We want an offset smoker for people with a small garden who'd like proper slow-smoked meat but won't pay for a heavy welded pit: a barrel for the food, a smaller firebox beside it, a chimney, on a cart with two wheels. It should hold 100 to 125 °C for hours, with air settings that stay where you leave them. They'll also want to grill straight over charcoal, in either chamber. Give the barrel at least 0.12 m² of cooking area, 700 to 900 mm off the ground, for 7 kg of food. Add a shelf for 4 kg and somewhere to keep a 3 kg bag of charcoal.

One person has to be able to move it cold: 25 kg at most, no more than 100 N to lift the end, and through a 700 mm garden gate. Keep it under 1,250 mm long. It lives outdoors on rough ground, so it should stand on a 10 degree slope, empty or loaded. Lids should lift with under 20 N and stay open by themselves. It ships in a carton, so no packed piece over 800 mm, and the buyer builds it with a screwdriver and spanners.

We're planning 20,000 a year. It has to sell at about 150 euros, which means leaving us at 55 or less. We're a sheet-metal and tube shop: the presses have time, but hand welders are scarce and the tool budget is tight.

The designer's answer:

**Where the fire goes**

The smoke has to enter the barrel below the food and leave the firebox above the coals. That settles more of the layout than anything else.

One long drum with a wall across it would be the simplest body. But 590 mm of barrel and 290 mm of firebox make 880 mm, and the carton allows 800. So I make two chambers, bolted end to end by the buyer. Both are 280 mm across, so they can share tools.

If both axes were level, the smoke opening would have to fit between the coal tray's rim, 43 mm below the axis, and the underside of the cooking grate, 14 mm below it. That is 29 mm. I drop the firebox by 110 mm, and a slot of 140 x 60 mm (7,600 mm²) fits midway between the axes. With bolts 62 mm above and below the slot's middle, a drop of 130 mm is too much: the flat ends would then reach only 68 mm from that middle at those bolts, and the lower nuts need 69 mm.

Because the slot and its six bolt holes are symmetrical about that midway line, the same end cap, turned upside down, serves both chambers. All four end caps come from one draw die and are pierced in three patterns. That suits the tool budget.

**Size of the barrel**

Two grates of 260 x 266 mm give 0.138 m². A third would make the smoker about 1,290 mm long, which is over the limit. With the barrel's axis at 805 mm, the food lies at 798 mm.

The shells are 0.8 mm DC01 and weigh 3.4 kg together. At 2 mm they would add 5 kg to a 21 kg product and break the 25 kg limit. Stainless shells would resist rust better, but they cost more, so the hot steel gets silicone heat paint.

Glowing charcoal can't lie on painted 0.8 mm sheet. Each of the three grilling places therefore has a drawn tray of 0.5 mm stainless, hung on ledges clear of the shell. Its charcoal grate lies on a step, with 48 mm of tray wall above it and an ash sump below. The food is 84 mm above that grate.

**Air**

The intake's middle is at 620 mm and the chimney's mouth at 1,157 mm. With 120 °C inside and 20 °C outside, the draught is at most (1.20 − 0.90) x 9.81 x 0.54 = 1.6 Pa, so the passages must be generous. The four intake openings total 2,350 mm², the chimney's 61 mm bore has 2,920 mm² and the smoke slot has far more. The intake is thus the narrowest of the three, which is where the cook's hand is.

The intake disc turns 45 degrees from open to shut, between stops. The chimney cap swings sideways. Each is pressed down by a coil spring squeezed 4 mm under two locked nuts, so friction holds it at any setting.

**Lids**

The barrel lid is 1.25 mm sheet and weighs 1.8 kg. Its centre of mass is 157 mm in front of the hinge pins and the handle 283 mm, so the sheet needs a little under 10 N at the handle; the handle and thermometer bring that to about 11 N. It opens to 115 degrees, 18 past its balance point, and rests on stops in the hinges. A gas strut would also keep it from falling shut, but it would cost money. The handles are stainless tube, which leads little heat, under silicone sleeves.

**Cart and shelf**

The chimney takes the right end, so the lifting handle goes on the firebox's end and the wheels under the right legs. The legs are 28 x 1.2 mm tube, bent in under the barrel and held to it by one M6 bolt each. Below the braces a second bend leans the left pair outward, front and rear as mirror images, so that a loaded firebox doesn't tip the smoker. Folded braces and a wire rack tie them together.

The shelf is three folded slats, fixed. A folding shelf would need hinges and a stay, and the cart is only 563 mm wide without them. I design for 50 N. On the front slat that pulls the upper bracket bolts with 50 x 198 / 50 = 198 N, straight out of thin sheet. A rolled 2 mm saddle inside each end of the barrel spreads that pull, and the same saddle takes the leg bolts.

**Making it**

At 20,000 a year, press tools pay. Shells are blanked with their windows, rolled and butt welded. End caps are drawn, with a 4 mm corner and a skirt flared 2 degrees so that it slides over the shell. That gives a 10 mm lap for spot welds, where a butted end would need a hand-welded ring. Ledges, saddles and hinges are spot welded too, which leaves the shell seams and the chimney for arc welding.

Small brackets and hinge leaves are stamped and bent. Legs and chimney are bent on a mandrel at twice their diameter. Grates and rack are resistance-welded wire. The wheels are hollow HDPE, blown in one piece. The axle is turned only at its ends; its nuts tighten on shoulders, so the wheels keep their play.

I buy the thermometer, screws, nuts, clips, standoffs, washers, nylon spacers and soft foot caps. The handles are bought complete too, with tapped inserts welded in and the sleeves worked round their bends, which spares our welders six welds on each smoker. Nearly every fastener is M6.

**Putting it together**

Legs go onto the rack and the braces are bolted on; then come foot caps, axle and wheels. The barrel is bolted to the legs, followed by the chimney and shelf. The firebox is bolted on through the open windows, with a slotted support down to the side brace. Damper, end handle, trays and grates follow, and the lids go on last.

**Check against the brief**

- Cooking area 0.138 m² (at least 0.12), height 798 mm (700 to 900): met.
- Length: 1,030 mm, and about 1,110 mm with the chimney cap swung right out, under 1,250. Met.
- Gate: 563 mm wide, for a gate of 700. Met.
- Mass: 21 kg of the 25 allowed. Met.
- Packed pieces: the longest are the legs, about 680 mm of 800. Met.
- Tools: a screwdriver and spanners do every screw and nut. The four hinge clips have to be pushed on with them too: to be tested.
- Lifting the end: about 80 N by estimate, against 100, on a lever of 890 mm from the axle. To be tested.
- Lids: about 11 N for the heavier one, against 20, and both rest open. Met. Let go before the balance point, they fall shut.
- Handles: a bare hand will reach for them during a fire. With the lid at 300 °C, I estimate 65 °C in the tube at mid-grip and 180 °C where its bends begin, too hot for bare metal. All three therefore have silicone sleeves, good to 230 °C, over the grip and both bends. The last 22 mm of tube at each foot stays bare and hot. How warm the sleeves get over a full charcoal fire is to be tested; until then they want gloves.
- Food: all 7 kg as one joint across the middle of eight bars puts 69 / 8 x 262 / 4 / 2.65 = 213 MPa in the 3 mm wire, which yields at 235 cold. That leaves little to spare, and heat lowers the yield, so the bars must become 4 mm, which gives 69 / 8 x 262 / 4 / 6.28 = 90 MPa. That isn't in the model yet, and is to be tested.
- Shelf: 50 N at its front edge tips with 7 N·m, against about 35 N·m from the smoker's weight. It stands; the strength of the bolted seats is to be tested.
- Charcoal bag: stood upright at one end of the rack, it loads the middle of the end wire. At 4 mm that wire would pass yield, with 30 x 329 / 4 / 6.28 = 393 MPa against 235. The end wires are therefore 6 mm, which gives 30 x 329 / 4 / 21.2 = 116 MPa and is to be tested. For a load spread over the whole rack the seven long wires, still 4 mm, set the limit: 7 x 8 x 235 x 6.28 / 540 = 153 N, about 15 kg.
- Slope: empty, I estimate 13 degrees. With 3.9 kg of fuel and food in the firebox and an empty barrel, upright left legs would allow only 9, because that load would hang 185 mm outside their feet. The legs can hardly move out at the top, where they bolt to the barrel, so the left ones lean, with their feet 40 mm further out. With the centre of mass some 700 mm up, that gives tan 9° + 40 / 700 = 0.216, about 12 degrees, which meets the 10. With its front downhill and 4 kg on the front slat, 114 mm outside the feet, it has (35 − 39 x 0.114) / (247 x 0.7) = 0.177, barely 10 degrees on estimates: not shown. The centre of mass must be worked out exactly, or the front feet moved out. With the wheels downhill, only the foot caps' grip stops it rolling; that must be worked out too, or a wheel lock added.
- Outdoors on rough ground: not shown. Paint and plating have to be tested for rust after hot fires, and the cart by wheeling it over rough ground.
- Grilling in either chamber: each place has its tray, charcoal grate and cooking grate. Met.
- Air settings that stay put: friction holds them; the drag is to be tested, cold and hot.
- 100 to 125 °C, held for hours: to be tested. The lids seal metal on metal and will leak a little.
- 55 euros: not costed. Painted mild steel, shared end caps, spot welds and blown wheels serve it; buying the handles complete works against it. Parts, labour and tools must be priced before release.

Other weak spots, still open:

- A 50 N knock at the chimney's top brings its end cap to an estimated 126 MPa, against a yield of 140, less when hot. The cap needs a doubler behind the flange, like the lifting handle's. To be tested.
- The leg bolts pass through plain tube, so they are done up snug and not to full torque. If they work loose, the tubes need spacers inside.
- The damper's nuts may need resetting after long hot fires; if so, its spring must be of a more heat-resistant steel.
- The first blown wheels must be cut open to look for thin walls between the spokes.

design.py (build123d, millimetres) builds the pieces and their assembly, and ends with product, the parts list, where each made piece names the folder of its shop programs. Its other words: bodies: what moves as one, the first standing still; joins: how the copies of a body hold; joints: a tree, each at 0 in the pose drawn; holds_by: the pair that keeps a setting, or hand, or load; stops: copies that meet at the end of a range; springs: their two ends; order: each copy with the way it comes from, and how far; show: about six seconds of the product at work; carries: the load of its use; yearly: how many are made in a year; spec: the ratings, loads, sizes and flows of such a product. Part 1 of 2:

FILE: design.py
"""Charcoal offset barrel smoker on a cart."""
from itertools import pairwise
from math import asin, cos, degrees, radians, sin, sqrt, tan

from build123d import *


# Sheet; every inside bend radius is one thickness
THIN, MEDIUM, THICK = 0.8, 1.0, 1.5
RELIEF, TAB_CORNER = 0.5, 4  # a flange ends short of the next bend; its corners are round
HEM = 4  # an edge that hands meet is folded back so far
M4_HOLE, M6_HOLE, M8_HOLE = 4.5, 6.6, 8.5

# Chambers. Angles run round the axis from the front (0) over the top (90).
DRUM_R = 140
INNER_R = DRUM_R - THIN
BARREL_L, BARREL_Z = 590, 805
FIREBOX_L, FIREBOX_DROP, FIREBOX_TURN = 290, 110, 4  # its lid sits a little further round than the barrel's
CAP_CORNER, CAP_DEPTH = 4, 14
CAP_T, CAP_PLAY, CAP_FLARE = 1.2, 0.1, 2  # a cap's flared skirt goes over the shell, whose edge stops in its corner
SEAM_ANGLE = 225
PORT_W, PORT_H = 140, 60  # smoke port
PORT_BOLTS = [(-100, 0), (100, 0), (-35, -62), (35, -62), (-35, 62), (35, 62)]
SADDLE_T, SADDLE_W, SADDLE_X, SADDLE_FROM = 2, 48, 243, -14  # doubles the barrel under the bolts of legs and shelf

# Lids
BARREL_LID_L, FIREBOX_LID_L = 556, 254
LID_FROM, LID_TO, LID_CORNER = -7, 125, 4
LAP, LAP_ANGLE, WINDOW_CORNER = 12, 6, 10  # the lid's overlap
PANEL_X, PANEL_L, PANEL_FROM, PANEL_TO = 149, 198, 5, 108
PANEL_RISE, PANEL_SLOPE = 1.5, 22
LID_T = 1.25  # bears a push on the open lid until the cart tips
LID_PLAY, LID_OPEN = 0.2, 115  # room for the paint; degrees, 18 past the balance point
LID_R = DRUM_R + LID_PLAY

# Hinges
HINGE_ANGLE, STRAP_W, BARREL_HINGE_X, FIREBOX_HINGE_X = 131, 62, 223, 73
HINGE_T, PIN_D, PIN_HOLE, PIN_RISE, EAR_R = 2, 5, 5.5, 11, 7
PIN_L, PIN_HEAD_D, PIN_HEAD_H = 72, 8, 1.6
GROOVE_D, GROOVE_W, CLIP_T = 4, 0.75, 0.7  # for an E-clip DIN 6799 4
HINGE_PLAY, BASE_BACK = 1, 17
HEEL_ANGLE, HEEL_END = 22, 8  # the base's second row of welds: degrees behind the pin, and the length beyond it
STRAP_SLOPE, STRAP_OFFSET, STRAP_RIB = 50, 11, 17
FOOT_LEAD, FOOT_TOE, FOOT_W = 13, 9, 106  # the strap's foot: degrees ahead of the pin, its length beyond that, its width

# Handles
HANDLE_D, HANDLE_WALL, HANDLE_SPAN, HANDLE_OUT, HANDLE_BEND = 18, 1, 122, 50, 27
HANDLE_ANGLE, LIFT_HANDLE_Z = 18, 65
SLEEVE_BORE, SLEEVE_WALL, SLEEVE_FROM = 17.8, 2, 22  # soft; it starts so far above the handle's feet
INSERT_D, INSERT_H, INSERT_ROUND, INSERT_SINK = 15.8, 8, 0.5, 1
BACKING_L, BACKING_W, BACKING_T = 160, 40, 2  # doubles the firebox's end behind the lifting handle

# Thermometer
DIAL_D, DIAL_H, DIAL_ANGLE, DIAL_SWEEP, DIAL_TICKS = 50, 14, 61, 270, 16
DIAL_FACE, GLASS_D, GLASS_T = 9, 42, 1.5

# Chimney
FLUE_D, FLUE_X, FLUE_BEND, FLUE_KNEE, FLUE_TOP = 64, 37, 128, 132, 352  # from the middle of the barrel's end
FLUE_WALL, FLUE_SWEEP, FLUE_STUB = 1.5, 56, 10  # the elbow is bent so far, and its end stands inside the barrel
FLUE_PORT_W, FLUE_PORT_H, FLUE_PORT_Z = 68, 120, 50
FLANGE_W, FLANGE_H, FLANGE_CORNER, FLANGE_PLAY = 118, 146, 16, 1.6
FLANGE_BOLTS = [(y, z) for y in (-46, 46) for z in (-56, 56)]
LUG_W, LUG_DROP, PIVOT_OUT = 16, 20, 44
COVER_D, COVER_TAB_W, COVER_TAB_OUT = 66, 16, 44

# Intake damper and the friction springs
DAMPER_D, DAMPER_Z, DAMPER_TAB_W, DAMPER_TAB_H = 114, -75, 24, 16
VENTS, VENT_IN, VENT_OUT, VENT_ANGLE, VENT_CORNER = 4, 16, 46, 40, 3
DAMPER_SHUT = 180 / VENTS
STOP_R, STOP_W, STOP_H, STOP_SLOT = 52, 8, 4, 4.5  # the damper's lug runs in a slot from open to shut
SPRING_D, SPRING_WIRE, SPRING_FITTED, SPRING_FREE = 9.5, 1, 8, 12

# Cart
LEG_D, LEG_X, FOOT_Y, SPLAY = 28, 255, 188, 4.5
LEG_WALL, LEG_BEND, SEAT_ANGLE, LEG_TAIL = 1.2, 56, 14, 22
SHORT_LEG_Z = 52
LEAN, LEAN_Z = 4.8, 480  # the left legs bend outward below the braces, which brings their feet 40 further out
SHOE_WALL, SHOE_SOLE, SHOE_H, SHOE_ROUND = 1.5, 3, 16, 5
SHOE_GRIP = 0.6  # the soft cap's bore is so much under the tube
BRACE_Z, BRACE_BOLT_PITCH, BRACE_LIP = 530, 30, 10
FRONT_BRACE_H, FRONT_BRACE_SET, FRONT_BRACE_END = 80, 12, 24
CLAMP_W, CLAMP_L, CLAMP_T = 19, 64, 3  # stiffens the front brace's ends against racking
SIDE_BRACE_H, SIDE_BRACE_OVER, SIDE_LIP_L = 50, 12, 250
SUPPORT_W, SUPPORT_SLOT, SUPPORT_BOLT_Z, SUPPORT_STEP_Z, SUPPORT_TOP_Z = 50, 14, 540, 564, 595
RACK_Z, RACK_D, RACK_END_D, RACK_HOLE, RACK_OVER = 119, 4, 6, 6.5, 4  # the end wires bear the whole rack
RACK_LONG_N, RACK_CROSS_N, RACK_PITCH = 7, 6, 54
SET_DOWN = 0.045  # crossed wires sink some 0.5 into each other as they are welded; drawn just touching

# Wheels
WHEEL_D, WHEEL_W, WHEEL_WALL, DRAFT = 150, 36, 3, 2
TREADS, TREAD_W, TREAD_L, TREAD_DEPTH = 40, 4.5, 11, 1.5
RIM_R, DISH, SHOULDER = 44, 4, 4
SPOKES, SPOKE_W, POCKET_IN, POCKET_OUT = 6, 14, 21, 41
POCKET_DRAFT, POCKET_ROUND = 6, 1.5
WEB, NEEDLE_D = 3, 4  # the pinched floor between the spokes, and the blow hole in the tread
HUB_R, RECESS_R, HUB_L = 14, 12, 9
AXLE_D, SPACER_D, SPACER_L, WHEEL_PLAY = 8, 14, 10, 0.5
STUD_D, STUD_L, NECK_D, NECK_W = 6, 10, 4.6, 1.5  # the axle's threaded ends and their reliefs

# Shelf
SHELF_Z, SLATS, SLAT_Y, SLAT_PITCH, SLAT_SCREW_X = 755, 3, -164, 69, 241
SHELF_L, SLAT_W, SLAT_H = 600, 51, 13.5
BRACKET_X, BRACKET_W, BRACKET_Y, BRACKET_NOSE, UPPER_TAB_W = 254, 37, -314, 20, 25
UPPER_TAB_ANGLE, TAB_END = -21, 10
LOWER_TAB_ANGLE, LOWER_TAB_L, LOWER_TAB_HOLE = -42, 25, 15

# Cooking grates
GRATE_W, FIRE_GRATE_W, GRATE_DEPTH, GRATE_X = 260, 220, 266, 131
FRAME_D, FRAME_BEND, FRAME_GAP = 4, 10, 0.2  # the middle bar is welded across the gap
BAR_D, BAR_PITCH, GRATE_BARS, FIRE_GRATE_BARS = 3, 18, 13, 11
LEDGE_Z, LEDGE_W, LEDGE_OVER, LEDGE_TAB = -14, 24, 3, 8  # its ends reach past the grates and are turned up
LEDGE_LEG, FIRE_LEDGE_LEG = 14, 23  # the hem stands just above the window's sill

# Ash trays, charcoal grates and grease cup; a level of a pan is the length, width and corner of its mouth, and its depth
PAN_T, PAN_RIM, PAN_SKIRT, PAN_BEND, PAN_SLOPE = 0.5, 12, 5, 3, 10
TRAY_TUB, TRAY_SUMP, TRAY_X = (196, 192, 30, 56), (160, 120, 16, 26), 113
AIR_D, AIR_PITCH, AIR_Z, END_AIRS, SIDE_AIRS = 8, 14, -65, 6, 9  # holes under the charcoal grate
TRAY_LEDGE_L, TRAY_LEDGE_W, TRAY_LEDGE_Z = 200, 32, -49
PAINT = 0.05  # lies between a pan and what it hangs on
GRIP_W, GRIP_H, GRIP_LAP, GRIP_LIP = 60, 25, 22, 15
COAL_ROD_D, COAL_ROD_L, COAL_ROD_X = 4, 160, 55
COAL_BAR_D, COAL_BAR_L, COAL_BARS, COAL_PITCH = 4, 164, 9, 18
DRAIN_X, DRAIN_D, CUP, CUP_DROP = 160, 12, (96, 66, 18, 35), 45
HOLDER_ANGLE, HOLDER_FOOT, HOLDER_RIM = -118, 8, 16

# Standard parts
PAN_HEADS = {4: (8, 3.1), 6: (12, 4.6)}  # ISO 7045: across, high
NUT_FLATS = {6: 10, 8: 13}  # ISO 4032
FLANGE_NUT_D, FLANGE_NUT_T, FLANGE_NUT_H = 14.2, 1.1, 6  # DIN 6923 M6
NUT_H, THIN_NUT_H, LOCK_NUT_H = 5.2, 3, 7
WASHER_D, WASHER_BORE, WASHER_T = 18, 6.4, 1.6  # ISO 7093 M6
STANDOFF_D, STANDOFF_L = 7.1, SLAT_H - MEDIUM + THICK  # self-clinching, M4
FLANGE_BOLT_H, FLANGE_BOLT_L = 6.6, 10  # DIN 6921 M6; its flange is the nut's


def sind(a):
    return sin(radians(a))


def cosd(a):
    return cos(radians(a))


def tand(a):
    return tan(radians(a))


def row(count, pitch):
    """Evenly spaced places about zero."""
    return [(i - (count - 1) / 2) * pitch for i in range(count)]


def rim(angle, r, along=0):
    """(y, z) at that angle and radius of a chamber, moved along the tangent."""
    return -r * cosd(angle) + along * sind(angle), r * sind(angle) + along * cosd(angle)


def on_drum(x, angle, r):
    """A place on a chamber, with z pointing outward."""
    return Pos(x, 0, 0) * Rot(90 - angle, 0, 0) * Pos(0, 0, r)


def leg_y(z):
    """How far a leg's axis stands from the middle at that height."""
    return FOOT_Y - z * tand(SPLAY)


def leg_out(z):
    """How far a left leg's axis has leaned outward at that height, below its second bend."""
    return (LEAN_Z - z) * tand(LEAN)


def hollow(r, d):
    """How far from the axis a flat face of width d lies in a hollow wall of radius r."""
    return sqrt(r**2 - (d / 2) ** 2)


def corner(t):
    """What a square bend and its relief take from the outside of a sheet."""
    return 2 * t + RELIEF


def bent(points, t):
    """The section of a bent sheet, from the corners of its middle line."""
    points = [Vector(p) for p in points]
    sides = [(b - a).normalized().cross(Vector(0, 0, t / 2)) for a, b in pairwise(points)]
    mitres = [sides[0], *[(a + b) / (1 + cosd(a.get_angle(b))) for a, b in pairwise(sides)], sides[-1]]
    with BuildSketch() as section:
        Polygon(*[p + m for p, m in zip(points, mitres)], *[p - m for p, m in zip(points, mitres)][::-1], align=None)
        for p, m, (a, b) in zip(points[1:], mitres[1:], pairwise(sides)):
            out = m if a.cross(b).Z > 0 else -m
            fillet(section.vertices().sort_by_distance(p - out)[0], t)
            fillet(section.vertices().sort_by_distance(p + out)[0], 2 * t)
    return section.sketch


def hemmed(points, t):
    """The same, with its last edge folded back to the right."""
    start, end = map(Vector, points[-2:])
    with BuildSketch() as fold:
        with Locations((0, -1.5 * t)):
            Circle(2 * t)
            Circle(t, mode=Mode.SUBTRACT)
        split(bisect_by=Plane.YZ)
        with Locations((0, -3 * t)):
            Rectangle(HEM, t, align=(Align.MAX, Align.CENTER))
    return bent(points, t) + Plane(end, x_dir=end - start, z_dir=(0, 0, 1)) * fold.sketch


def channel(width, height, t):
    """A U section, by its outside sizes, standing on its back."""
    x = (width - t) / 2
    return bent([(-x, height), (-x, t / 2), (x, t / 2), (x, height)], t)


def sheared(builder, t):
    """The edges that run through a sheet of thickness t, at its corners."""
    return builder.edges().filter_by(GeomType.LINE).filter_by(lambda e: abs(e.length - t) < 0.01)


def sector(start, end, r):
    """A wedge of a chamber's section between two angles."""
    with BuildSketch() as wedge:
        Polygon((0, 0), *[rim(a, 2 * r) for a in (end, (start + end) / 2, start)], align=None)
    return wedge.sketch


FLIP = Rot(180, 0, 0)
UP, DOWN = (Align.CENTER, Align.CENTER, Align.MIN), (Align.CENTER, Align.CENTER, Align.MAX)


# ---- Chambers

def make_shell(length, lid_length, holes=()):
    """Rolled sheet with the lid's window; the seam is butt welded."""
    start, end = LID_FROM + LAP_ANGLE, LID_TO - LAP_ANGLE
    with BuildPart() as window:
        with BuildSketch(Plane.YZ):
            add(sector(start, end, DRUM_R))
        extrude(amount=lid_length / 2 - LAP, both=True)
    with BuildPart() as shell:
        with BuildSketch(Plane.YZ.rotated((180 - SEAM_ANGLE, 0, 0))):
            Circle(DRUM_R)
            Circle(INNER_R, mode=Mode.SUBTRACT)
        extrude(amount=length / 2 - CAP_CORNER, both=True)
        add(window.part, mode=Mode.SUBTRACT)
        fillet(sheared(shell, THIN).filter_by(lambda e: abs(e.center().X) > 1), WINDOW_CORNER)
        for x, angle, d in holes:
            with Locations(on_drum(x, angle, DRUM_R)):
                Cylinder(d / 2, 10, mode=Mode.SUBTRACT)
    return shell.part


LEG_HOLES = [(x, -90 + a) for x in (-LEG_X, LEG_X) for a in (SEAT_ANGLE, -SEAT_ANGLE)]
UPPER_TAB_X = BRACKET_W - UPPER_TAB_W / 2
SHELF_HOLES = [(s * (BRACKET_X - x), a) for s in (-1, 1) for x, a in ((UPPER_TAB_X, UPPER_TAB_ANGLE), (LOWER_TAB_HOLE, LOWER_TAB_ANGLE))]
BARREL_HOLES = [(x, a, M6_HOLE) for x, a in LEG_HOLES + SHELF_HOLES] + [(DRAIN_X, -90, DRAIN_D)]
SADDLE_TO = -180 - SADDLE_FROM
SADDLE_HOLES = [(x - SADDLE_X, a, M6_HOLE) for x, a in LEG_HOLES + SHELF_HOLES + [(x, -180 - a) for x, a in SHELF_HOLES] if x > 0]


def make_barrel_shell():
    return make_shell(BARREL_L, BARREL_LID_L, BARREL_HOLES)


def make_firebox_shell():
    return make_shell(FIREBOX_L, FIREBOX_LID_L)


def make_saddle():
    """A rolled strip inside the barrel; the same piece serves both ends."""
    with BuildPart() as saddle:
        with BuildSketch(Plane.YZ):
            Circle(INNER_R)
            Circle(INNER_R - SADDLE_T, mode=Mode.SUBTRACT)
            add(sector(SADDLE_TO, SADDLE_FROM, DRUM_R), mode=Mode.INTERSECT)
        extrude(amount=SADDLE_W / 2, both=True)
        fillet(sheared(saddle, SADDLE_T), TAB_CORNER)
        for x, angle, d in SADDLE_HOLES:
            with Locations(on_drum(x, angle, INNER_R)):
                Cylinder(d / 2, 10, mode=Mode.SUBTRACT)
    return saddle.part


CAP_R = DRUM_R + CAP_PLAY + CAP_T


def cap_form(inset, depth=CAP_DEPTH):
    """The solid within an end cap's outer face (inset 0) or inner face. The flat lies on z = 0, and y is up."""
    with BuildPart() as form:
        with Locations((0, 0, inset)):
            Cone(*[CAP_R - inset + (z - CAP_CORNER) * tand(CAP_FLARE) for z in (inset, depth)], depth - inset, align=UP)
        fillet(form.edges().group_by(Axis.Z)[0], CAP_CORNER - inset)
    return form.part


def make_cap(opening, bolts):
    with BuildPart() as cap:
        add(cap_form(0))
        add(cap_form(CAP_T), mode=Mode.SUBTRACT)
        with BuildSketch():
            add(opening)
            with Locations(*bolts):
                Circle(M6_HOLE / 2)
        extrude(amount=CAP_T, mode=Mode.SUBTRACT)
    return cap.part


PORT_Z = -FIREBOX_DROP / 2
PORT_CAP_HOLES = [(y, PORT_Z + z) for y, z in PORT_BOLTS]
FLUE_CAP_HOLES = [(y, FLUE_PORT_Z + z) for y, z in FLANGE_BOLTS]
VENT_CAP_HOLES = [(-HANDLE_SPAN / 2, LIFT_HANDLE_Z), (HANDLE_SPAN / 2, LIFT_HANDLE_Z), (0, DAMPER_Z)]


def make_port_cap():
    """Two of these lie back to back between barrel and firebox."""
    return make_cap(Pos(0, PORT_Z) * SlotOverall(PORT_W, PORT_H), PORT_CAP_HOLES)


def make_flue_cap():
    return make_cap(Pos(0, FLUE_PORT_Z) * SlotOverall(FLUE_PORT_H, FLUE_PORT_W, rotation=90), FLUE_CAP_HOLES)


def vent_corners(turn=0):
    half = VENT_ANGLE / 2
    return [(r * cosd(turn + a), r * sind(turn + a)) for r, a in ((VENT_IN, -half), (VENT_OUT, -half), (VENT_OUT, half), (VENT_IN, half))]


def vents():
    """The air openings, alike in the firebox's end and the damper."""
    with BuildSketch() as openings:
        with PolarLocations(0, VENTS):
            Polygon(*vent_corners(), align=None)
        fillet(openings.vertices(), VENT_CORNER)
    return openings.sketch


def make_vent_cap():
    with BuildSketch() as openings:
        Circle(STOP_R + STOP_SLOT / 2)
        Circle(STOP_R - STOP_SLOT / 2, mode=Mode.SUBTRACT)
        add(offset(sector(-DAMPER_SHUT, 0, STOP_R), STOP_W / 2, mode=Mode.PRIVATE), mode=Mode.INTERSECT)
        fillet(openings.vertices(), 1)
        add(vents())
    return make_cap(Pos(0, DAMPER_Z) * openings.sketch, VENT_CAP_HOLES)


def make_backing_plate():
    with BuildPart() as plate:
        with BuildSketch():
            RectangleRounded(BACKING_L, BACKING_W, 2 * TAB_CORNER)
            with GridLocations(HANDLE_SPAN, 0, 2, 1):
                Circle(M6_HOLE / 2, mode=Mode.SUBTRACT)
        extrude(amount=BACKING_T)
    return plate.part


# ---- Lids, hinges and handles

LID_TURN = 270 - (LID_FROM + LID_TO) / 2  # a lid is drawn crown down, as it lies in the die


def lid_form(r, length, panels):
    """The solid under a lid's face of radius r, with its raised panels."""
    with BuildPart() as form:
        with BuildSketch(Plane.YZ.rotated((90, 0, 0))):
            Circle(r)
        extrude(amount=length / 2, both=True)
        for x in panels:
            with BuildPart():
                with BuildSketch(Plane(on_drum(x, PANEL_FROM - 3 + LID_TURN, r) * Rot(90, 0, 0))):
                    Trapezoid(PANEL_L + 2 * PANEL_RISE / tand(PANEL_SLOPE), 2 * PANEL_RISE, PANEL_SLOPE)
                revolve(axis=Axis((0, 0, 0), (-1, 0, 0)), revolution_arc=PANEL_TO - PANEL_FROM + 6)
                for angle, slope in ((PANEL_FROM, PANEL_SLOPE), (PANEL_TO, -PANEL_SLOPE)):
                    split(bisect_by=Plane(on_drum(x, angle + LID_TURN, r) * Rot(slope, 0, 0)), keep=Keep.BOTTOM)
    return form.part


PANELS = (-PANEL_X, PANEL_X)
HANDLE_HOLES = [(x, HANDLE_ANGLE, M6_HOLE) for x in row(2, HANDLE_SPAN)]
BARREL_LID_HOLES = HANDLE_HOLES + [(0, DIAL_ANGLE, M8_HOLE)]


def make_lid(length, panels, holes):
    with BuildPart() as lid:
        add(lid_form(LID_R + LID_T, length, panels))
        add(lid_form(LID_R, length + 2, panels), mode=Mode.SUBTRACT)
        with BuildSketch(Plane.YZ):
            add(sector(LID_FROM + LID_TURN, LID_TO + LID_TURN, DRUM_R))
        extrude(amount=length, both=True, mode=Mode.INTERSECT)
        fillet(sheared(lid, LID_T).filter_by(lambda e: abs(e.center().X) > length / 2 - 1), LID_CORNER)
        for x, angle, d in holes:
            with Locations(on_drum(x, angle + LID_TURN, DRUM_R)):
                Cylinder(d / 2, 10, mode=Mode.SUBTRACT)
    return lid.part


def make_barrel_lid():
    return make_lid(BARREL_LID_L, PANELS, BARREL_LID_HOLES)


def make_firebox_lid():
    return make_lid(FIREBOX_LID_L, (), HANDLE_HOLES)


BASE_W = STRAP_W + 2 * (HINGE_PLAY + HINGE_T)


def make_hinge_base():
    """A U with a heel, both welded to the shell. The pin lies along x, through the origin; y points to the rear."""
    mid, floor = DRUM_R + HINGE_T / 2, HINGE_T / 2 - PIN_RISE
    heel = Vector(0, floor - mid) + Vector(rim(90 + HEEL_ANGLE, mid, HEEL_END))
    with BuildPart() as base:
        with BuildSketch(Plane.XZ.offset(EAR_R)):
            add(Pos(0, -PIN_RISE) * channel(BASE_W, PIN_RISE + EAR_R, HINGE_T))
        extrude(amount=-(EAR_R + BASE_BACK))
        fillet(base.edges().filter_by(Axis.X).group_by(Axis.Z)[-1], EAR_R)
        with BuildSketch(Plane.YZ):
            Circle(PIN_HOLE / 2)
        extrude(amount=BASE_W, both=True, mode=Mode.SUBTRACT)
        with BuildSketch(Plane.YZ):
            add(bent([(0, floor), (mid * tand(HEEL_ANGLE / 2), floor), heel], HINGE_T))
        extrude(amount=STRAP_W / 2 - corner(HINGE_T), both=True)
        fillet(sheared(base, HINGE_T).group_by(Axis.Y)[-1], TAB_CORNER)
    return base.part

def make_hinge_strap():
    """Its foot lies on the lid, its web runs along y over the pin, and its tail stops the open lid on the hinge base."""
    lean = LID_OPEN - STRAP_SLOPE
    tail = (PIN_RISE - HINGE_T + (STRAP_OFFSET - HINGE_T) * cosd(lean)) / sind(lean)
    ear, web, foot = (STRAP_W - HINGE_T) / 2, STRAP_OFFSET - HINGE_T / 2, 90 - FOOT_LEAD + STRAP_SLOPE
    axis = Vector(rim(270 + STRAP_SLOPE, DRUM_R + PIN_RISE))
    seat = axis + Vector(rim(foot, LID_R + LID_T + HINGE_T / 2))
    ahead = Vector(rim(foot, 0, -1))
    toe, knee = seat + ahead * FOOT_TOE, seat + ahead * (web - seat.Y) / ahead.Y
    with BuildPart() as strap:
        with BuildSketch(Plane.XZ):
            add(bent([(-ear, -EAR_R), (-ear, web), (ear, web), (ear, -EAR_R)], HINGE_T))
        extrude(amount=STRAP_RIB, both=True)
        with BuildSketch(Plane.YZ) as side:
            Polygon((EAR_R, STRAP_OFFSET), (-STRAP_RIB, STRAP_OFFSET), (-STRAP_RIB, STRAP_OFFSET - 3 * HINGE_T), (-EAR_R / 3, -EAR_R), (EAR_R, -EAR_R), align=None)
            fillet(side.vertices().group_by(Axis.Y)[0], EAR_R - 1)
            Circle(PIN_HOLE / 2, mode=Mode.SUBTRACT)
        extrude(amount=STRAP_W, both=True, mode=Mode.INTERSECT)
        with BuildSketch(Plane.YZ):
            add(bent([toe, knee, (tail, web)], HINGE_T))
        extrude(amount=STRAP_W / 2 - corner(HINGE_T), both=True)
        with BuildSketch(Plane.YZ):
            add(bent([toe, knee + ahead * HINGE_T], HINGE_T))
        extrude(amount=FOOT_W / 2, both=True)
        fillet(sheared(strap, HINGE_T).group_by(lambda e: abs(e.center().X))[-1], TAB_CORNER)
    return strap.part


GROOVE_END = BASE_W + 1.5  # the clip still seats on a base that is bent 0.7 too wide

def make_hinge_pin():
    with BuildPart() as pin:
        Cylinder(PIN_HEAD_D / 2, PIN_HEAD_H, align=UP)
        fillet(pin.edges().filter_by(GeomType.CIRCLE), 0.4)
        Cylinder(PIN_D / 2, PIN_L, align=DOWN)
        with Locations((0, 0, -GROOVE_END)):
            add(ring(PIN_D, GROOVE_D, GROOVE_W), mode=Mode.SUBTRACT)
    return pin.part


def tube(points, radius, d, wall=0):
    """Tube or wire, bent at the corners of its middle line."""
    with BuildPart() as bar:
        with BuildLine() as path:
            FilletPolyline(*points, radius=radius)
        with BuildSketch(Plane(points[0], z_dir=Vector(points[1]) - Vector(points[0]))):
            Circle(d / 2)
            if wall:
                Circle(d / 2 - wall, mode=Mode.SUBTRACT)
        sweep(path=path.wire())
    return bar.part


HANDLE_PATH = [(s * HANDLE_SPAN / 2, 0, z) for s, z in ((-1, 0), (-1, HANDLE_OUT), (1, HANDLE_OUT), (1, 0))]


def make_handle():
    return tube(HANDLE_PATH, HANDLE_BEND, HANDLE_D, HANDLE_WALL)


def make_handle_insert():
    """Tapped M6, and welded into the handle's end."""
    with BuildPart() as insert:
        Cylinder(INSERT_D / 2, INSERT_H, align=UP)
        fillet(insert.edges().filter_by(GeomType.CIRCLE), INSERT_ROUND)
        Hole(3)
        Cone(3 + INSERT_SINK, 3, INSERT_SINK, align=UP, mode=Mode.SUBTRACT)
    return insert.part


# ---- Chimney and dampers

KNEE = FLUE_BEND * tand(FLUE_SWEEP / 2)
FLUE_PATH = [(FLUE_X, 0, FLUE_TOP), (FLUE_X, 0, FLUE_KNEE - KNEE),
             (FLUE_X - (KNEE + FLUE_STUB) * sind(FLUE_SWEEP), 0, FLUE_KNEE - KNEE - (KNEE + FLUE_STUB) * cosd(FLUE_SWEEP))]


def make_chimney():
    return tube(FLUE_PATH, FLUE_BEND, FLUE_D, FLUE_WALL)


def make_chimney_flange():
    """The elbow passes through its oval hole, and is welded all round."""
    middle = Plane((THICK / 2, 0, FLUE_PORT_Z), x_dir=(0, 1, 0), z_dir=(1, 0, 0))
    oval = section(middle.to_local_coords(tube(FLUE_PATH, FLUE_BEND, FLUE_D + FLANGE_PLAY)), Plane.XY)
    with BuildPart() as flange:
        with BuildSketch():
            RectangleRounded(FLANGE_W, FLANGE_H, FLANGE_CORNER)
            add(oval, mode=Mode.SUBTRACT)
            with Locations(*FLANGE_BOLTS):
                Circle(M6_HOLE / 2, mode=Mode.SUBTRACT)
        extrude(amount=THICK)
    return flange.part


def make_pivot_lug():
    """An angle on the chimney's side, flush with its mouth."""
    x = FLUE_D / 2 + THICK / 2
    with BuildPart() as lug:
        with BuildSketch(Plane.XZ):
            add(bent([(x, -LUG_DROP), (x, -THICK / 2), (PIVOT_OUT + LUG_W / 2, -THICK / 2)], THICK))
        extrude(amount=LUG_W / 2, both=True)
        fillet(lug.edges().filter_by(Axis.Z).group_by(Axis.X)[-1] + lug.edges().filter_by(Axis.X).group_by(Axis.Z)[0], TAB_CORNER)
        with Locations((PIVOT_OUT, 0)):
            Hole(M6_HOLE / 2)
    return lug.part


def make_chimney_cap():
    """A disc with a finger tab on one side and its pivot ear on the other."""
    with BuildPart() as cap:
        with BuildSketch() as plan:
            Circle(COVER_D / 2)
            with Locations(((PIVOT_OUT + COVER_TAB_W / 2 - COVER_TAB_OUT) / 2, 0)):
                SlotOverall(PIVOT_OUT + COVER_TAB_W / 2 + COVER_TAB_OUT, COVER_TAB_W)
            fillet(plan.vertices().filter_by(lambda v: abs(v.Y) > 1 and abs(Vector(v).length - COVER_D / 2) < 0.01), 2)
            with Locations((PIVOT_OUT, 0)):
                Circle(M6_HOLE / 2, mode=Mode.SUBTRACT)
        extrude(amount=THICK)
    return cap.part


def make_damper():
    """A disc with the air openings, an upturned finger tab, and a stop lug that is turned down."""
    y = DAMPER_D / 2 + corner(THICK) + 1
    with BuildPart() as damper:
        with BuildSketch():
            Circle(DAMPER_D / 2)
            add(vents(), mode=Mode.SUBTRACT)
            Circle(M6_HOLE / 2, mode=Mode.SUBTRACT)
            with Locations((STOP_R - corner(THICK), 0)):
                Rectangle(DAMPER_D, STOP_W + 2 * THICK, align=(Align.MIN, Align.CENTER), mode=Mode.SUBTRACT)
        extrude(amount=THICK)
        with BuildSketch(Plane.XZ):
            add(bent([(VENT_OUT, THICK / 2), (STOP_R, THICK / 2), (STOP_R, -STOP_H)], THICK))
        extrude(amount=STOP_W / 2, both=True)
        with BuildSketch(Plane.YZ):
            add(bent([(VENT_OUT + 2, THICK / 2), (y, THICK / 2), (y, DAMPER_TAB_H)], THICK))
        extrude(amount=DAMPER_TAB_W / 2, both=True)
        fillet(damper.edges().filter_by(Axis.Y).group_by(Axis.Z)[-1], TAB_CORNER)
    return damper.part


def ring(d, bore, height):
    with BuildPart() as sleeve:
        Cylinder(d / 2, height, align=UP)
        Hole(bore / 2)
    return sleeve.part


def make_friction_spring():
    return ring(SPRING_D, SPRING_D - 2 * SPRING_WIRE, SPRING_FITTED)


# ---- Cart. A leg is drawn as a front one, about the floor under the barrel's axis.

LEG_SEAT = Vector(0, *rim(SEAT_ANGLE - 90, DRUM_R + LEG_D / 2)) + Vector(0, 0, BARREL_Z)
KNEE_Z = (LEG_SEAT.Z + (FOOT_Y + LEG_SEAT.Y) * tand(SEAT_ANGLE)) / (1 + tand(SPLAY) * tand(SEAT_ANGLE))
LONG_LEG_TILT = Vector(tand(LEAN), tand(SPLAY), 1).get_angle(Vector(0, 0, 1))
LONG_LEG_Z = (LEG_D / 2 + SHOE_WALL - SHOE_ROUND) * sind(LONG_LEG_TILT) + SHOE_ROUND - (SHOE_ROUND - SHOE_SOLE) * cosd(LONG_LEG_TILT)
BRACE_BOLTS = [(-leg_y(BRACE_Z + z), BRACE_Z + z) for z in row(2, BRACE_BOLT_PITCH * cosd(SPLAY))]
AXLE_Z = WHEEL_D / 2


def leg_path(foot_z):
    tip = LEG_SEAT + Vector(0, *rim(SEAT_ANGLE - 90, 0, -LEG_TAIL))
    return [(0, -leg_y(foot_z), foot_z), (0, -leg_y(KNEE_Z), KNEE_Z), tuple(tip)]


# A point on the leg's axis, a way and a diameter; each hole goes through both walls
LEG_BOLTS = [(tuple(LEG_SEAT), (0, *rim(SEAT_ANGLE - 90, 1))), *[((0, y, z), (1, 0, 0)) for y, z in BRACE_BOLTS]]
LONG_LEG_HOLES, SHORT_LEG_HOLES = ([(*axis, M6_HOLE) for axis in LEG_BOLTS] + [((x, -leg_y(RACK_Z), RACK_Z), (0, 1, 0), RACK_HOLE)]
                                   for x in (-leg_out(RACK_Z), 0))
SHORT_LEG_HOLES += [((0, -leg_y(AXLE_Z), AXLE_Z), (0, 1, 0), M8_HOLE)]
LEAN_PATH = [(0, -leg_y(BRACE_Z), BRACE_Z), (0, -leg_y(LEAN_Z), LEAN_Z), (-leg_out(LONG_LEG_Z), -leg_y(LONG_LEG_Z), LONG_LEG_Z)]


def make_leg(holes, *paths):
    with BuildPart() as leg:
        for path in paths:
            add(tube(path, LEG_BEND, LEG_D, LEG_WALL))
        for at, way, d in holes:
            with Locations(Plane(at, z_dir=way)):
                Cylinder(d / 2, LEG_D + 4, mode=Mode.SUBTRACT)
    return leg.part


def make_front_long_leg():
    """One tube, drawn in two lengths that meet between the brace bolts; the lower one leans outward."""
    return make_leg(LONG_LEG_HOLES, leg_path(BRACE_Z), LEAN_PATH)


def make_rear_long_leg():
    return mirror(make_front_long_leg(), Plane.YZ)


def make_short_leg():
    return make_leg(SHORT_LEG_HOLES, leg_path(SHORT_LEG_Z))


def make_front_brace():
    """A shallow pan with open corners, lying on its face."""
    length = 2 * LEG_X - LEG_D
    with BuildPart() as brace:
        with BuildSketch(Plane.YZ):
            add(channel(FRONT_BRACE_H, BRACE_LIP, MEDIUM))
        extrude(amount=length / 2 - corner(MEDIUM), both=True)
        fillet(sheared(brace, MEDIUM).group_by(Axis.Z)[-1], TAB_CORNER)
        with BuildSketch(Plane.XZ):
            add(channel(length, FRONT_BRACE_END, MEDIUM))
        extrude(amount=FRONT_BRACE_H / 2 - corner(MEDIUM), both=True)
        fillet(brace.edges().filter_by(Axis.X).group_by(Axis.Z)[-1], TAB_CORNER)
        with BuildSketch(Plane.YZ):
            with Locations(*[(y, FRONT_BRACE_SET) for y in row(2, BRACE_BOLT_PITCH)]):
                Circle(M6_HOLE / 2)
        extrude(amount=length, both=True, mode=Mode.SUBTRACT)
    return brace.part


def make_clamp_plate():
    with BuildPart() as plate:
        with BuildSketch():
            RectangleRounded(CLAMP_W, CLAMP_L, TAB_CORNER)
            with GridLocations(0, BRACE_BOLT_PITCH, 1, 2):
                Circle(M6_HOLE / 2, mode=Mode.SUBTRACT)
        extrude(amount=CLAMP_T)
    return plate.part


def make_side_brace():
    """A channel whose flat ends lie on the outside of the legs."""
    half = SIDE_BRACE_H / 2 - corner(MEDIUM)
    ends = [(s * (leg_y(BRACE_Z + z) + SIDE_BRACE_OVER), z) for s, z in ((-1, -half), (1, -half), (1, half), (-1, half))]
    with BuildPart() as brace:
        with BuildSketch() as web:
            Polygon(*ends, align=None)
            fillet(web.vertices(), TAB_CORNER)
        extrude(amount=MEDIUM)
        with BuildSketch(Plane.YZ):
            add(channel(SIDE_BRACE_H, BRACE_LIP, MEDIUM))
        extrude(amount=SIDE_LIP_L / 2, both=True)
        fillet(sheared(brace, MEDIUM).group_by(Axis.Z)[-1], TAB_CORNER)
        with Locations(*[(s * y, z - BRACE_Z) for s in (-1, 1) for y, z in BRACE_BOLTS], (0, SUPPORT_BOLT_Z - BRACE_Z)):
            Hole(M6_HOLE / 2)
    return brace.part


BRACE_X = LEG_X + LEG_D / 2 + MEDIUM


def make_firebox_support():
    """A Z from the firebox's end down to the left side brace. The origin is on the brace's face, at the screw."""
    near, far = -THICK / 2, BRACE_X - (BARREL_L - THICK) / 2
    step, top = SUPPORT_STEP_Z - SUPPORT_BOLT_Z, SUPPORT_TOP_Z - SUPPORT_BOLT_Z
    with BuildPart() as support:
        with BuildSketch(Plane.XZ):
            add(bent([(near, -TAB_END - 2), (near, step), (far, step), (far, top)], THICK))
        extrude(amount=SUPPORT_W / 2, both=True)
        ends = support.edges().filter_by(Axis.X).group_by(Axis.Z)
        fillet(ends[0] + ends[-1], TAB_CORNER)
        with BuildSketch(Plane.YZ):
            SlotOverall(SUPPORT_SLOT, M6_HOLE)
        extrude(amount=-THICK, mode=Mode.SUBTRACT)
    return support.part


def wire(d, length):
    """A straight wire along x."""
    with BuildPart() as rod:
        Cylinder(d / 2, length, rotation=(0, 90, 90))
    return rod.part


RACK_ENDS = (-LEG_X - leg_out(RACK_Z), LEG_X)
RACK_X, RACK_SPAN = sum(RACK_ENDS) / 2, RACK_ENDS[1] - RACK_ENDS[0]
RACK_LONG_L = round(RACK_SPAN + 2 * RACK_OVER)
RACK_CROSS_L = (RACK_LONG_N - 1) * RACK_PITCH + 2 * RACK_OVER
RACK_END_L = round(2 * leg_y(RACK_Z) + LEG_D - 1)
SPACER_Y = leg_y(AXLE_Z - SPACER_D / 2) + LEG_D / 2 / cosd(SPLAY)
WHEEL_Y = SPACER_Y + SPACER_L + WHEEL_PLAY + HUB_L
WASHER_Y = round(WHEEL_Y + HUB_L + WHEEL_PLAY, 1)
AXLE_L = 2 * (WASHER_Y + STUD_L)


def make_rack_long_wire():
    return wire(RACK_D, RACK_LONG_L)


def make_rack_cross_wire():
    return wire(RACK_D, RACK_CROSS_L)


def make_rack_end_wire():
    """Its ends are the pins that lie in the legs."""
    return wire(RACK_END_D, RACK_END_L)


def make_axle():
    """M6 at both ends. The nuts draw their washers against its shoulders, and the wheels keep their play."""
    with BuildPart() as axle:
        Cylinder(AXLE_D / 2, 2 * WASHER_Y)
        Cylinder(NECK_D / 2, AXLE_L)
        with Locations((0, 0, WASHER_Y + NECK_W), Pos(0, 0, -WASHER_Y - NECK_W) * FLIP):
            Cylinder(STUD_D / 2, STUD_L - NECK_W, align=UP)
        ends = axle.edges().filter_by(GeomType.CIRCLE).sort_by(Axis.Z)
        chamfer([ends[0], ends[-1]], (STUD_D - NECK_D) / 2)
    return axle.part


def pockets(grow):
    """The openings between the spokes."""
    with BuildSketch() as plan:
        Circle(POCKET_OUT + grow)
        Circle(POCKET_IN - grow, mode=Mode.SUBTRACT)
        with PolarLocations(0, SPOKES // 2, start_angle=90, angular_range=180):
            Rectangle(WHEEL_D, SPOKE_W - 2 * grow, mode=Mode.SUBTRACT)
        fillet(plan.vertices(), 2 + grow)
    return plan.sketch


def wheel_form(inset):
    """One side of the solid within the wheel's outer face (inset 0) or inner face."""
    r, side, lean = WHEEL_D / 2, WHEEL_W / 2, tand(DRAFT)
    dish, bore, hub, edge = side - DISH, M8_HOLE / 2, side - 1, r - side * lean
    with BuildPart() as notch:
        with BuildSketch(Plane.XZ.offset(-TREAD_W / 2)):
            with Locations((edge - TREAD_DEPTH, side - TREAD_L), (edge - TREAD_L, side - TREAD_DEPTH)):
                Rectangle(TREAD_L, TREAD_L, align=(Align.MIN, Align.MIN))
        extrude(amount=TREAD_W)
        if inset:
            offset(amount=inset)
    with BuildPart() as form:
        with BuildSketch(Plane.XZ) as profile:
            Polygon((bore, 0), (r, 0), (edge, side), (RIM_R + DISH, side), (RIM_R, dish), (HUB_R + 1, dish), (HUB_R, hub),
                    (RECESS_R, hub), (RECESS_R - (hub - HUB_L) * lean, HUB_L), (bore, HUB_L), align=None)
            fillet(profile.vertices().group_by(Axis.Y)[-1].sort_by(Axis.X)[-1], SHOULDER)
            fillet(profile.vertices().filter_by(lambda v: v.Y > 0 and bore < v.X < r - 2 * SHOULDER), 1)
            mirror(about=Plane.XZ)
            if inset:
                offset(amount=-inset)
        revolve()
        split(bisect_by=Plane.XY)
        with BuildSketch(Plane.XY.offset(dish)):
            add(pockets(inset))
        extrude(amount=WEB / 2 - inset - dish, taper=POCKET_DRAFT, mode=Mode.SUBTRACT)
        if not inset:
            fillet(form.edges(Select.LAST).group_by(Axis.Z)[-1], POCKET_ROUND)
        with PolarLocations(0, TREADS):
            add(notch.part, mode=Mode.SUBTRACT)
    return form.part


def make_wheel():
    """Hollow, and blown in one piece; its two walls are pinched together between the spokes."""
    with BuildPart() as wheel:
        add(wheel_form(0))
        add(wheel_form(WHEEL_WALL), mode=Mode.SUBTRACT)
        mirror(about=Plane.XY)
        with Locations((WHEEL_D / 2, 0)):
            Cone(NEEDLE_D, 0, 2 * NEEDLE_D, rotation=(0, 90, 0), mode=Mode.SUBTRACT)
    return wheel.part


# ---- Shelf

SLAT_YS = [SLAT_Y - i * SLAT_PITCH for i in range(SLATS)]
BRACKET_TOP = SHELF_Z - SLAT_H - BARREL_Z


def make_slat():
    """A channel with hemmed sides and folded ends, lying on its face."""
    t, y = MEDIUM, (SLAT_W - MEDIUM) / 2
    with BuildPart() as slat:
        with BuildSketch(Plane.YZ):
            add(hemmed([(0, t / 2), (-y, t / 2), (-y, SLAT_H - 2 * t)], t))
            mirror(about=Plane.YZ)
        extrude(amount=SHELF_L / 2 - corner(t), both=True)
        with BuildSketch(Plane.XZ):
            add(channel(SHELF_L, SLAT_H, t))
        extrude(amount=SLAT_W / 2 - corner(t), both=True)
        fillet(sheared(slat, t).filter_by(Axis.X).group_by(Axis.Z)[-1], 2 * t)
        with GridLocations(2 * SLAT_SCREW_X, 0, 2, 1):
            Hole(M4_HOLE / 2)
    return slat.part


def make_right_bracket():
    """An angle with two tabs that lie on the barrel. The origin is on the barrel's axis, in the web's outer face."""
    t, mid, top = THICK, DRUM_R + THICK / 2, BRACKET_TOP - THICK / 2
    knee = rim(UPPER_TAB_ANGLE, mid, (top - mid * sind(UPPER_TAB_ANGLE)) / cosd(UPPER_TAB_ANGLE))
    rear, under = knee[0] - 4 * t, BRACKET_TOP - 2 * t
    lower = on_drum(0, LOWER_TAB_ANGLE, DRUM_R)
    heel = [rim(LOWER_TAB_ANGLE, DRUM_R + out, s * TAB_END) for out, s in ((4 * t, 1), (2 * t, 1), (2 * t, -1), (8 * t, -1))]
    with BuildPart() as bracket:
        with BuildSketch(Plane.XZ.offset(-rear)):  # flange and the bend into the web
            add(bent([(-BRACKET_W, top), (-t / 2, top), (-t / 2, under - 1)], t))
        extrude(amount=rear - BRACKET_Y)
        with BuildSketch(Plane.YZ) as web:
            Polygon((BRACKET_Y, under), (BRACKET_Y, BRACKET_TOP - BRACKET_NOSE), *heel[::-1], (rear, under - 2 * t), (rear, under), align=None)
            fillet(web.vertices().group_by(Axis.X)[0].sort_by(Axis.Y)[0], TAB_CORNER)
        extrude(amount=-t)
        with BuildSketch(Plane.YZ.offset(-BRACKET_W)):  # upper tab
            add(bent([(rear, top), knee, rim(UPPER_TAB_ANGLE, mid, TAB_END)], t))
        extrude(amount=UPPER_TAB_W)
        with BuildSketch(Plane(lower * Rot(90, 0, 0))):  # lower tab
            add(bent([(-LOWER_TAB_L, t / 2), (-t / 2, t / 2), (-t / 2, 3 * t)], t))
        extrude(amount=TAB_END, both=True)
        with Locations(on_drum(-UPPER_TAB_X, UPPER_TAB_ANGLE, DRUM_R), on_drum(-LOWER_TAB_HOLE, LOWER_TAB_ANGLE, DRUM_R)):
            Cylinder(M6_HOLE / 2, 2 * t, mode=Mode.SUBTRACT)
        with Locations(*[(SLAT_SCREW_X - BRACKET_X, y, top) for y in SLAT_YS]):
            Cylinder(STANDOFF_D / 2, 2 * t, mode=Mode.SUBTRACT)
    return bracket.part


def make_left_bracket():
    return mirror(make_right_bracket(), Plane.YZ)


# ---- Inside the chambers

def ledge_line(z, width, leg):
    """The middle line of an angle whose shelf lies at z, and whose leg rises along the chamber's front wall."""
    mid, top, lean = hollow(INNER_R, leg) - THIN / 2, z - THIN / 2, degrees(asin((z + leg / 2) / INNER_R))
    knee = rim(lean, mid, (top - mid * sind(lean)) / cosd(lean))
    return [(knee[0] + width, top), knee, rim(lean, mid, leg / 2)]


def make_ledge(length, leg):
    """Its hem covers the window's sill, and its ends stop the grates. The origin is on the chamber's axis."""
    line = ledge_line(LEDGE_Z, LEDGE_W, leg)
    with BuildPart() as ledge:
        with BuildSketch(Plane.YZ):
            add(hemmed(line, THIN))
        extrude(amount=length / 2 - corner(THIN), both=True)
        with BuildSketch(Plane.XZ.offset(-line[0][0])):
            add(Pos(0, LEDGE_Z - THIN) * channel(length, LEDGE_TAB, THIN))
        extrude(amount=LEDGE_W - TAB_CORNER)
        fillet(sheared(ledge, THIN).filter_by(Axis.X), TAB_CORNER)
    return ledge.part


def make_grate_ledge():
    return make_ledge(2 * (GRATE_X + LEDGE_OVER) + GRATE_W, LEDGE_LEG)


def make_firebox_grate_ledge():
    return make_ledge(2 * LEDGE_OVER + FIRE_GRATE_W, FIRE_LEDGE_LEG)

def make_tray_ledge():
    """An ash tray hangs between two of these, clear of the shell."""
    with BuildPart() as ledge:
        with BuildSketch(Plane.YZ):
            add(bent(ledge_line(TRAY_LEDGE_Z, TRAY_LEDGE_W, LEDGE_LEG), THIN))
        extrude(amount=TRAY_LEDGE_L / 2, both=True)
        fillet(sheared(ledge, THIN), TAB_CORNER)
    return ledge.part


def frame_path(width):
    x, y = (width - FRAME_D) / 2, (GRATE_DEPTH - FRAME_D) / 2
    return [(FRAME_GAP / 2, -y, 0), (x, -y, 0), (x, y, 0), (-x, y, 0), (-x, -y, 0), (-FRAME_GAP / 2, -y, 0)]


def make_grate_frame():
    return tube(frame_path(GRATE_W), FRAME_BEND, FRAME_D)


def make_firebox_grate_frame():
    return tube(frame_path(FIRE_GRATE_W), FRAME_BEND, FRAME_D)


def make_grate_bar():
    return wire(BAR_D, GRATE_DEPTH)


def pan_form(levels, lift):
    """The solid under a drawn pan's lower face (lift 0) or upper face. The rim lies on z = 0."""
    rim_out, wall_in, top = PAN_RIM - PAN_T + lift, lift * tand(45 - PAN_SLOPE / 2), lift
    length, width, radius, _ = levels[0]
    with BuildPart() as form:
        with BuildSketch(Plane.XY.offset(top)):
            RectangleRounded(length + 2 * rim_out, width + 2 * rim_out, radius + rim_out)
        extrude(amount=-(sum(level[3] for level in levels) + PAN_RIM + lift))
        fillet(form.edges().group_by(Axis.Z)[-1], PAN_BEND + lift)
        for length, width, radius, depth in levels:
            with BuildSketch(Plane.XY.offset(top)):
                RectangleRounded(length - 2 * wall_in, width - 2 * wall_in, radius - wall_in)
            extrude(amount=-depth, taper=PAN_SLOPE, mode=Mode.SUBTRACT)
            floor, _, mouth = form.edges(Select.LAST).group_by(Axis.Z)
            fillet(mouth, PAN_BEND + lift)
            top -= depth
            fillet(form.edges().filter_by_position(Axis.Z, top - 0.01, top + 0.01), PAN_BEND + PAN_T - lift)
    return form.part


def make_pan(*levels):
    """Drawn, with closed corners; its rim is turned down all round."""
    length, width, radius, _ = levels[0]
    with BuildPart() as pan:
        add(pan_form(levels, PAN_T))
        add(pan_form(levels, 0), mode=Mode.SUBTRACT)
        with BuildSketch(Plane.XY.offset(-PAN_SKIRT)):
            Rectangle(2 * length, 2 * width)
            RectangleRounded(length + PAN_RIM, width + PAN_RIM, radius, mode=Mode.SUBTRACT)
        extrude(amount=-DRUM_R, mode=Mode.SUBTRACT)
    return pan.part


SUMP_IN = (-AIR_Z - TRAY_TUB[3]) * tand(PAN_SLOPE)
AIR_HOLES = [*[((s * (TRAY_SUMP[0] / 2 - SUMP_IN), y, AIR_Z), (s, 0, 0)) for s in (-1, 1) for y in row(END_AIRS, AIR_PITCH)],
             *[((x, s * (TRAY_SUMP[1] / 2 - SUMP_IN), AIR_Z), (0, s, 0)) for s in (-1, 1) for x in row(SIDE_AIRS, AIR_PITCH)]]

def make_ash_tray():
    """The charcoal grate lies on its step, with the fire in the tub above and the ash in the sump below."""
    with BuildPart() as tray:
        add(make_pan(TRAY_TUB, TRAY_SUMP))
        with Locations(*[Plane(at, z_dir=way) for at, way in AIR_HOLES]):
            Cylinder(AIR_D / 2, AIR_D, mode=Mode.SUBTRACT)
    return tray.part


def make_tray_grip():
    """An angle on the tray's end wall; the fingers hook under its hemmed lip."""
    with BuildPart() as grip:
        with BuildSketch(Plane.XZ):
            add(hemmed([(THIN / 2, -GRIP_LAP), (THIN / 2, GRIP_H), (GRIP_LIP, GRIP_H)], THIN))
        extrude(amount=GRIP_W / 2, both=True)
        fillet(sheared(grip, THIN).group_by(Axis.Z)[0], TAB_CORNER)
    return grip.part


def make_grease_cup():
    return make_pan(CUP)


def make_cup_holder():
    """A Z under the drain, with a window in which the cup hangs. The origin is on the barrel's axis."""
    length, width, radius, _ = CUP
    mid, z = DRUM_R + MEDIUM / 2, -DRUM_R - CUP_DROP - MEDIUM / 2
    toe, knee = rim(HOLDER_ANGLE, mid, -HOLDER_FOOT), rim(HOLDER_ANGLE, mid, 2 * HOLDER_FOOT)
    with BuildPart() as holder:
        with BuildSketch(Plane.YZ):
            add(bent([toe, knee, (knee[0], z), (-width / 2 - HOLDER_RIM, z)], MEDIUM))
        extrude(amount=length / 2 + HOLDER_RIM, both=True)
        fillet(sheared(holder, MEDIUM), TAB_CORNER)
        with BuildSketch(Plane.XY.offset(z)):
            RectangleRounded(length, width, radius)
        extrude(amount=MEDIUM, both=True, mode=Mode.SUBTRACT)
    return holder.part


def make_charcoal_rod():
    return wire(COAL_ROD_D, COAL_ROD_L)


def make_charcoal_bar():
    return wire(COAL_BAR_D, COAL_BAR_L)


# ---- Bought parts

def make_screw(d, length):
    """The cross recess is drawn as two slots"""
    across, high = PAN_HEADS[d]
    with BuildPart() as screw:
        Cylinder(across / 2, high, align=UP)
        fillet(screw.edges().group_by(Axis.Z)[-1], high / 2)
        with Locations((0, 0, high)):
            Box(d, d / 5, high, mode=Mode.SUBTRACT)
            Box(d / 5, d, high, mode=Mode.SUBTRACT)
        Cylinder(d / 2, length, align=DOWN)
    return screw.part


def make_nut(d, height, collar=0):
    with BuildPart() as nut:
        with BuildSketch():
            RegularPolygon(NUT_FLATS[d] / 2, 6, major_radius=False)
        extrude(amount=height)
        if collar:
            Cylinder(NUT_FLATS[d] / 2 - 0.5, collar, align=UP)
        Hole(d / 2)
    return nut.part


def make_flange_nut():
    """The teeth under the flange are left smooth"""
    with BuildPart() as nut:
        add(make_nut(6, FLANGE_NUT_H))
        add(ring(FLANGE_NUT_D, 6, FLANGE_NUT_T))
    return nut.part


def make_flange_bolt():
    """The teeth under the flange are left smooth"""
    with BuildPart() as bolt:
        with BuildSketch():
            RegularPolygon(NUT_FLATS[6] / 2, 6, major_radius=False)
        extrude(amount=FLANGE_BOLT_H)
        Cylinder(FLANGE_NUT_D / 2, FLANGE_NUT_T, align=UP)
        Cylinder(3, FLANGE_BOLT_L, align=DOWN)
    return bolt.part


def make_e_clip():
    with BuildPart() as clip:
        add(ring(9, GROOVE_D, CLIP_T))
        Box(9, 3.3, 2, align=(Align.MIN, Align.CENTER, Align.CENTER), mode=Mode.SUBTRACT)
    return clip.part


def make_foot_cap():
    """The tube's end lies on z = 0."""
    with BuildPart() as cap:
        with Locations((0, 0, -SHOE_SOLE)):
            Cylinder(LEG_D / 2 + SHOE_WALL, SHOE_H, align=UP)
        fillet(cap.edges().group_by(Axis.Z)[0], SHOE_ROUND)
        Cylinder((LEG_D - SHOE_GRIP) / 2, SHOE_H, align=UP, mode=Mode.SUBTRACT)
    return cap.part


def make_handle_sleeve():
    """It follows the handle round both bends."""
    return tube([(x, y, max(z, SLEEVE_FROM)) for x, y, z in HANDLE_PATH], HANDLE_BEND, SLEEVE_BORE + 2 * SLEEVE_WALL, SLEEVE_WALL)


def make_thermometer():
    """Case, M8 neck and probe; it seats on z = 0."""
    r, glass = DIAL_D / 2, GLASS_D / 2
    with BuildPart() as case:
        with BuildSketch(Plane.XZ) as section:
            Polygon((0, -50), (2, -50), (2, -9), (4, -9), (4, 0), (9, 0), (9, 3), (r - 3, 6), (r - 2, DIAL_FACE + 1), (r, DIAL_FACE + 1), (r, DIAL_H),
                    (glass, DIAL_H), (glass, DIAL_FACE - 1), (1, DIAL_FACE - 1), (1, DIAL_FACE + 2), (0, DIAL_FACE + 2), align=None)
            fillet(section.vertices().group_by(Axis.Y)[-1].sort_by(Axis.X)[-1], 3)
        revolve()
    return case.part


def make_thermometer_dial():
    with BuildPart() as dial:
        add(ring(GLASS_D, 2, 1))
        with BuildSketch(Plane.XY.offset(1)):
            with PolarLocations(GLASS_D / 2 - 4, DIAL_TICKS, start_angle=90 - DIAL_SWEEP / 2, angular_range=DIAL_SWEEP, endpoint=True):
                Rectangle(4, 0.6)
        extrude(amount=-0.3, mode=Mode.SUBTRACT)
    return dial.part


def make_thermometer_pointer():
    with BuildPart() as pointer:
        with BuildSketch():
            Circle(2.5)
            Polygon((-6, -1.2), (17, -0.3), (17, 0.3), (-6, 1.2), align=None)
            Circle(1.05, mode=Mode.SUBTRACT)
        extrude(amount=0.5)
    return pointer.part


def make_thermometer_glass():
    with BuildPart() as glass:
        Cylinder(GLASS_D / 2, GLASS_T, align=UP)
    return glass.part


# ---- Places

ACROSS, BEHIND = Rot(0, 0, 90), Rot(0, 0, 180)
BOTH_WAYS = (Location(), BEHIND)
RIGHT_END = Plane((0, 0, 0), x_dir=(0, -1, 0), z_dir=(-1, 0, 0)).location
LEFT_END = BEHIND * RIGHT_END
barrel = Pos(0, 0, BARREL_Z)
firebox = Pos(-(BARREL_L + FIREBOX_L) / 2, 0, BARREL_Z - FIREBOX_DROP)
fire_shell = firebox * Rot(-FIREBOX_TURN, 0, 0)
port_caps = [barrel * Pos(-BARREL_L / 2, 0, 0) * LEFT_END, firebox * Pos(FIREBOX_L / 2, 0, 0) * RIGHT_END * BEHIND]
flue_cap = barrel * Pos(BARREL_L / 2, 0, 0) * RIGHT_END
vent_cap = firebox * Pos(-FIREBOX_L / 2, 0, 0) * LEFT_END
hinges = [chamber * on_drum(s * x, HINGE_ANGLE, DRUM_R + PIN_RISE) for chamber, x in ((barrel, BARREL_HINGE_X), (fire_shell, FIREBOX_HINGE_X)) for s in (-1, 1)]
pins = [h * Pos(-BASE_W / 2, 0, 0) * Rot(0, -90, 0) for h in hinges]
handles = [chamber * on_drum(0, HANDLE_ANGLE, LID_R + LID_T + rise) for chamber, rise in ((barrel, PANEL_RISE), (fire_shell, 0))] + [vent_cap * Pos(0, LIFT_HANDLE_Z) * FLIP]
inserts = [h * Pos(x, 0) for h in handles for x in row(2, HANDLE_SPAN)]
dial = barrel * on_drum(0, DIAL_ANGLE, LID_R + LID_T)
flue = barrel * Pos(BARREL_L / 2, 0, 0)
flue_top = flue * Pos(FLUE_X, 0, FLUE_TOP)
damper = vent_cap * Pos(0, DAMPER_Z) * Rot(0, 180, 0)
pivots = [flue_top * Pos(PIVOT_OUT, 0), damper]
long_legs, short_legs = ([Pos(x, 0, 0) * turn for turn in BOTH_WAYS] for x in (-LEG_X, LEG_X))
feet = [Plane((-LEG_X - leg_out(LONG_LEG_Z), s * leg_y(LONG_LEG_Z), LONG_LEG_Z), z_dir=(tand(LEAN), -s * tand(SPLAY), 1)).location for s in (-1, 1)]
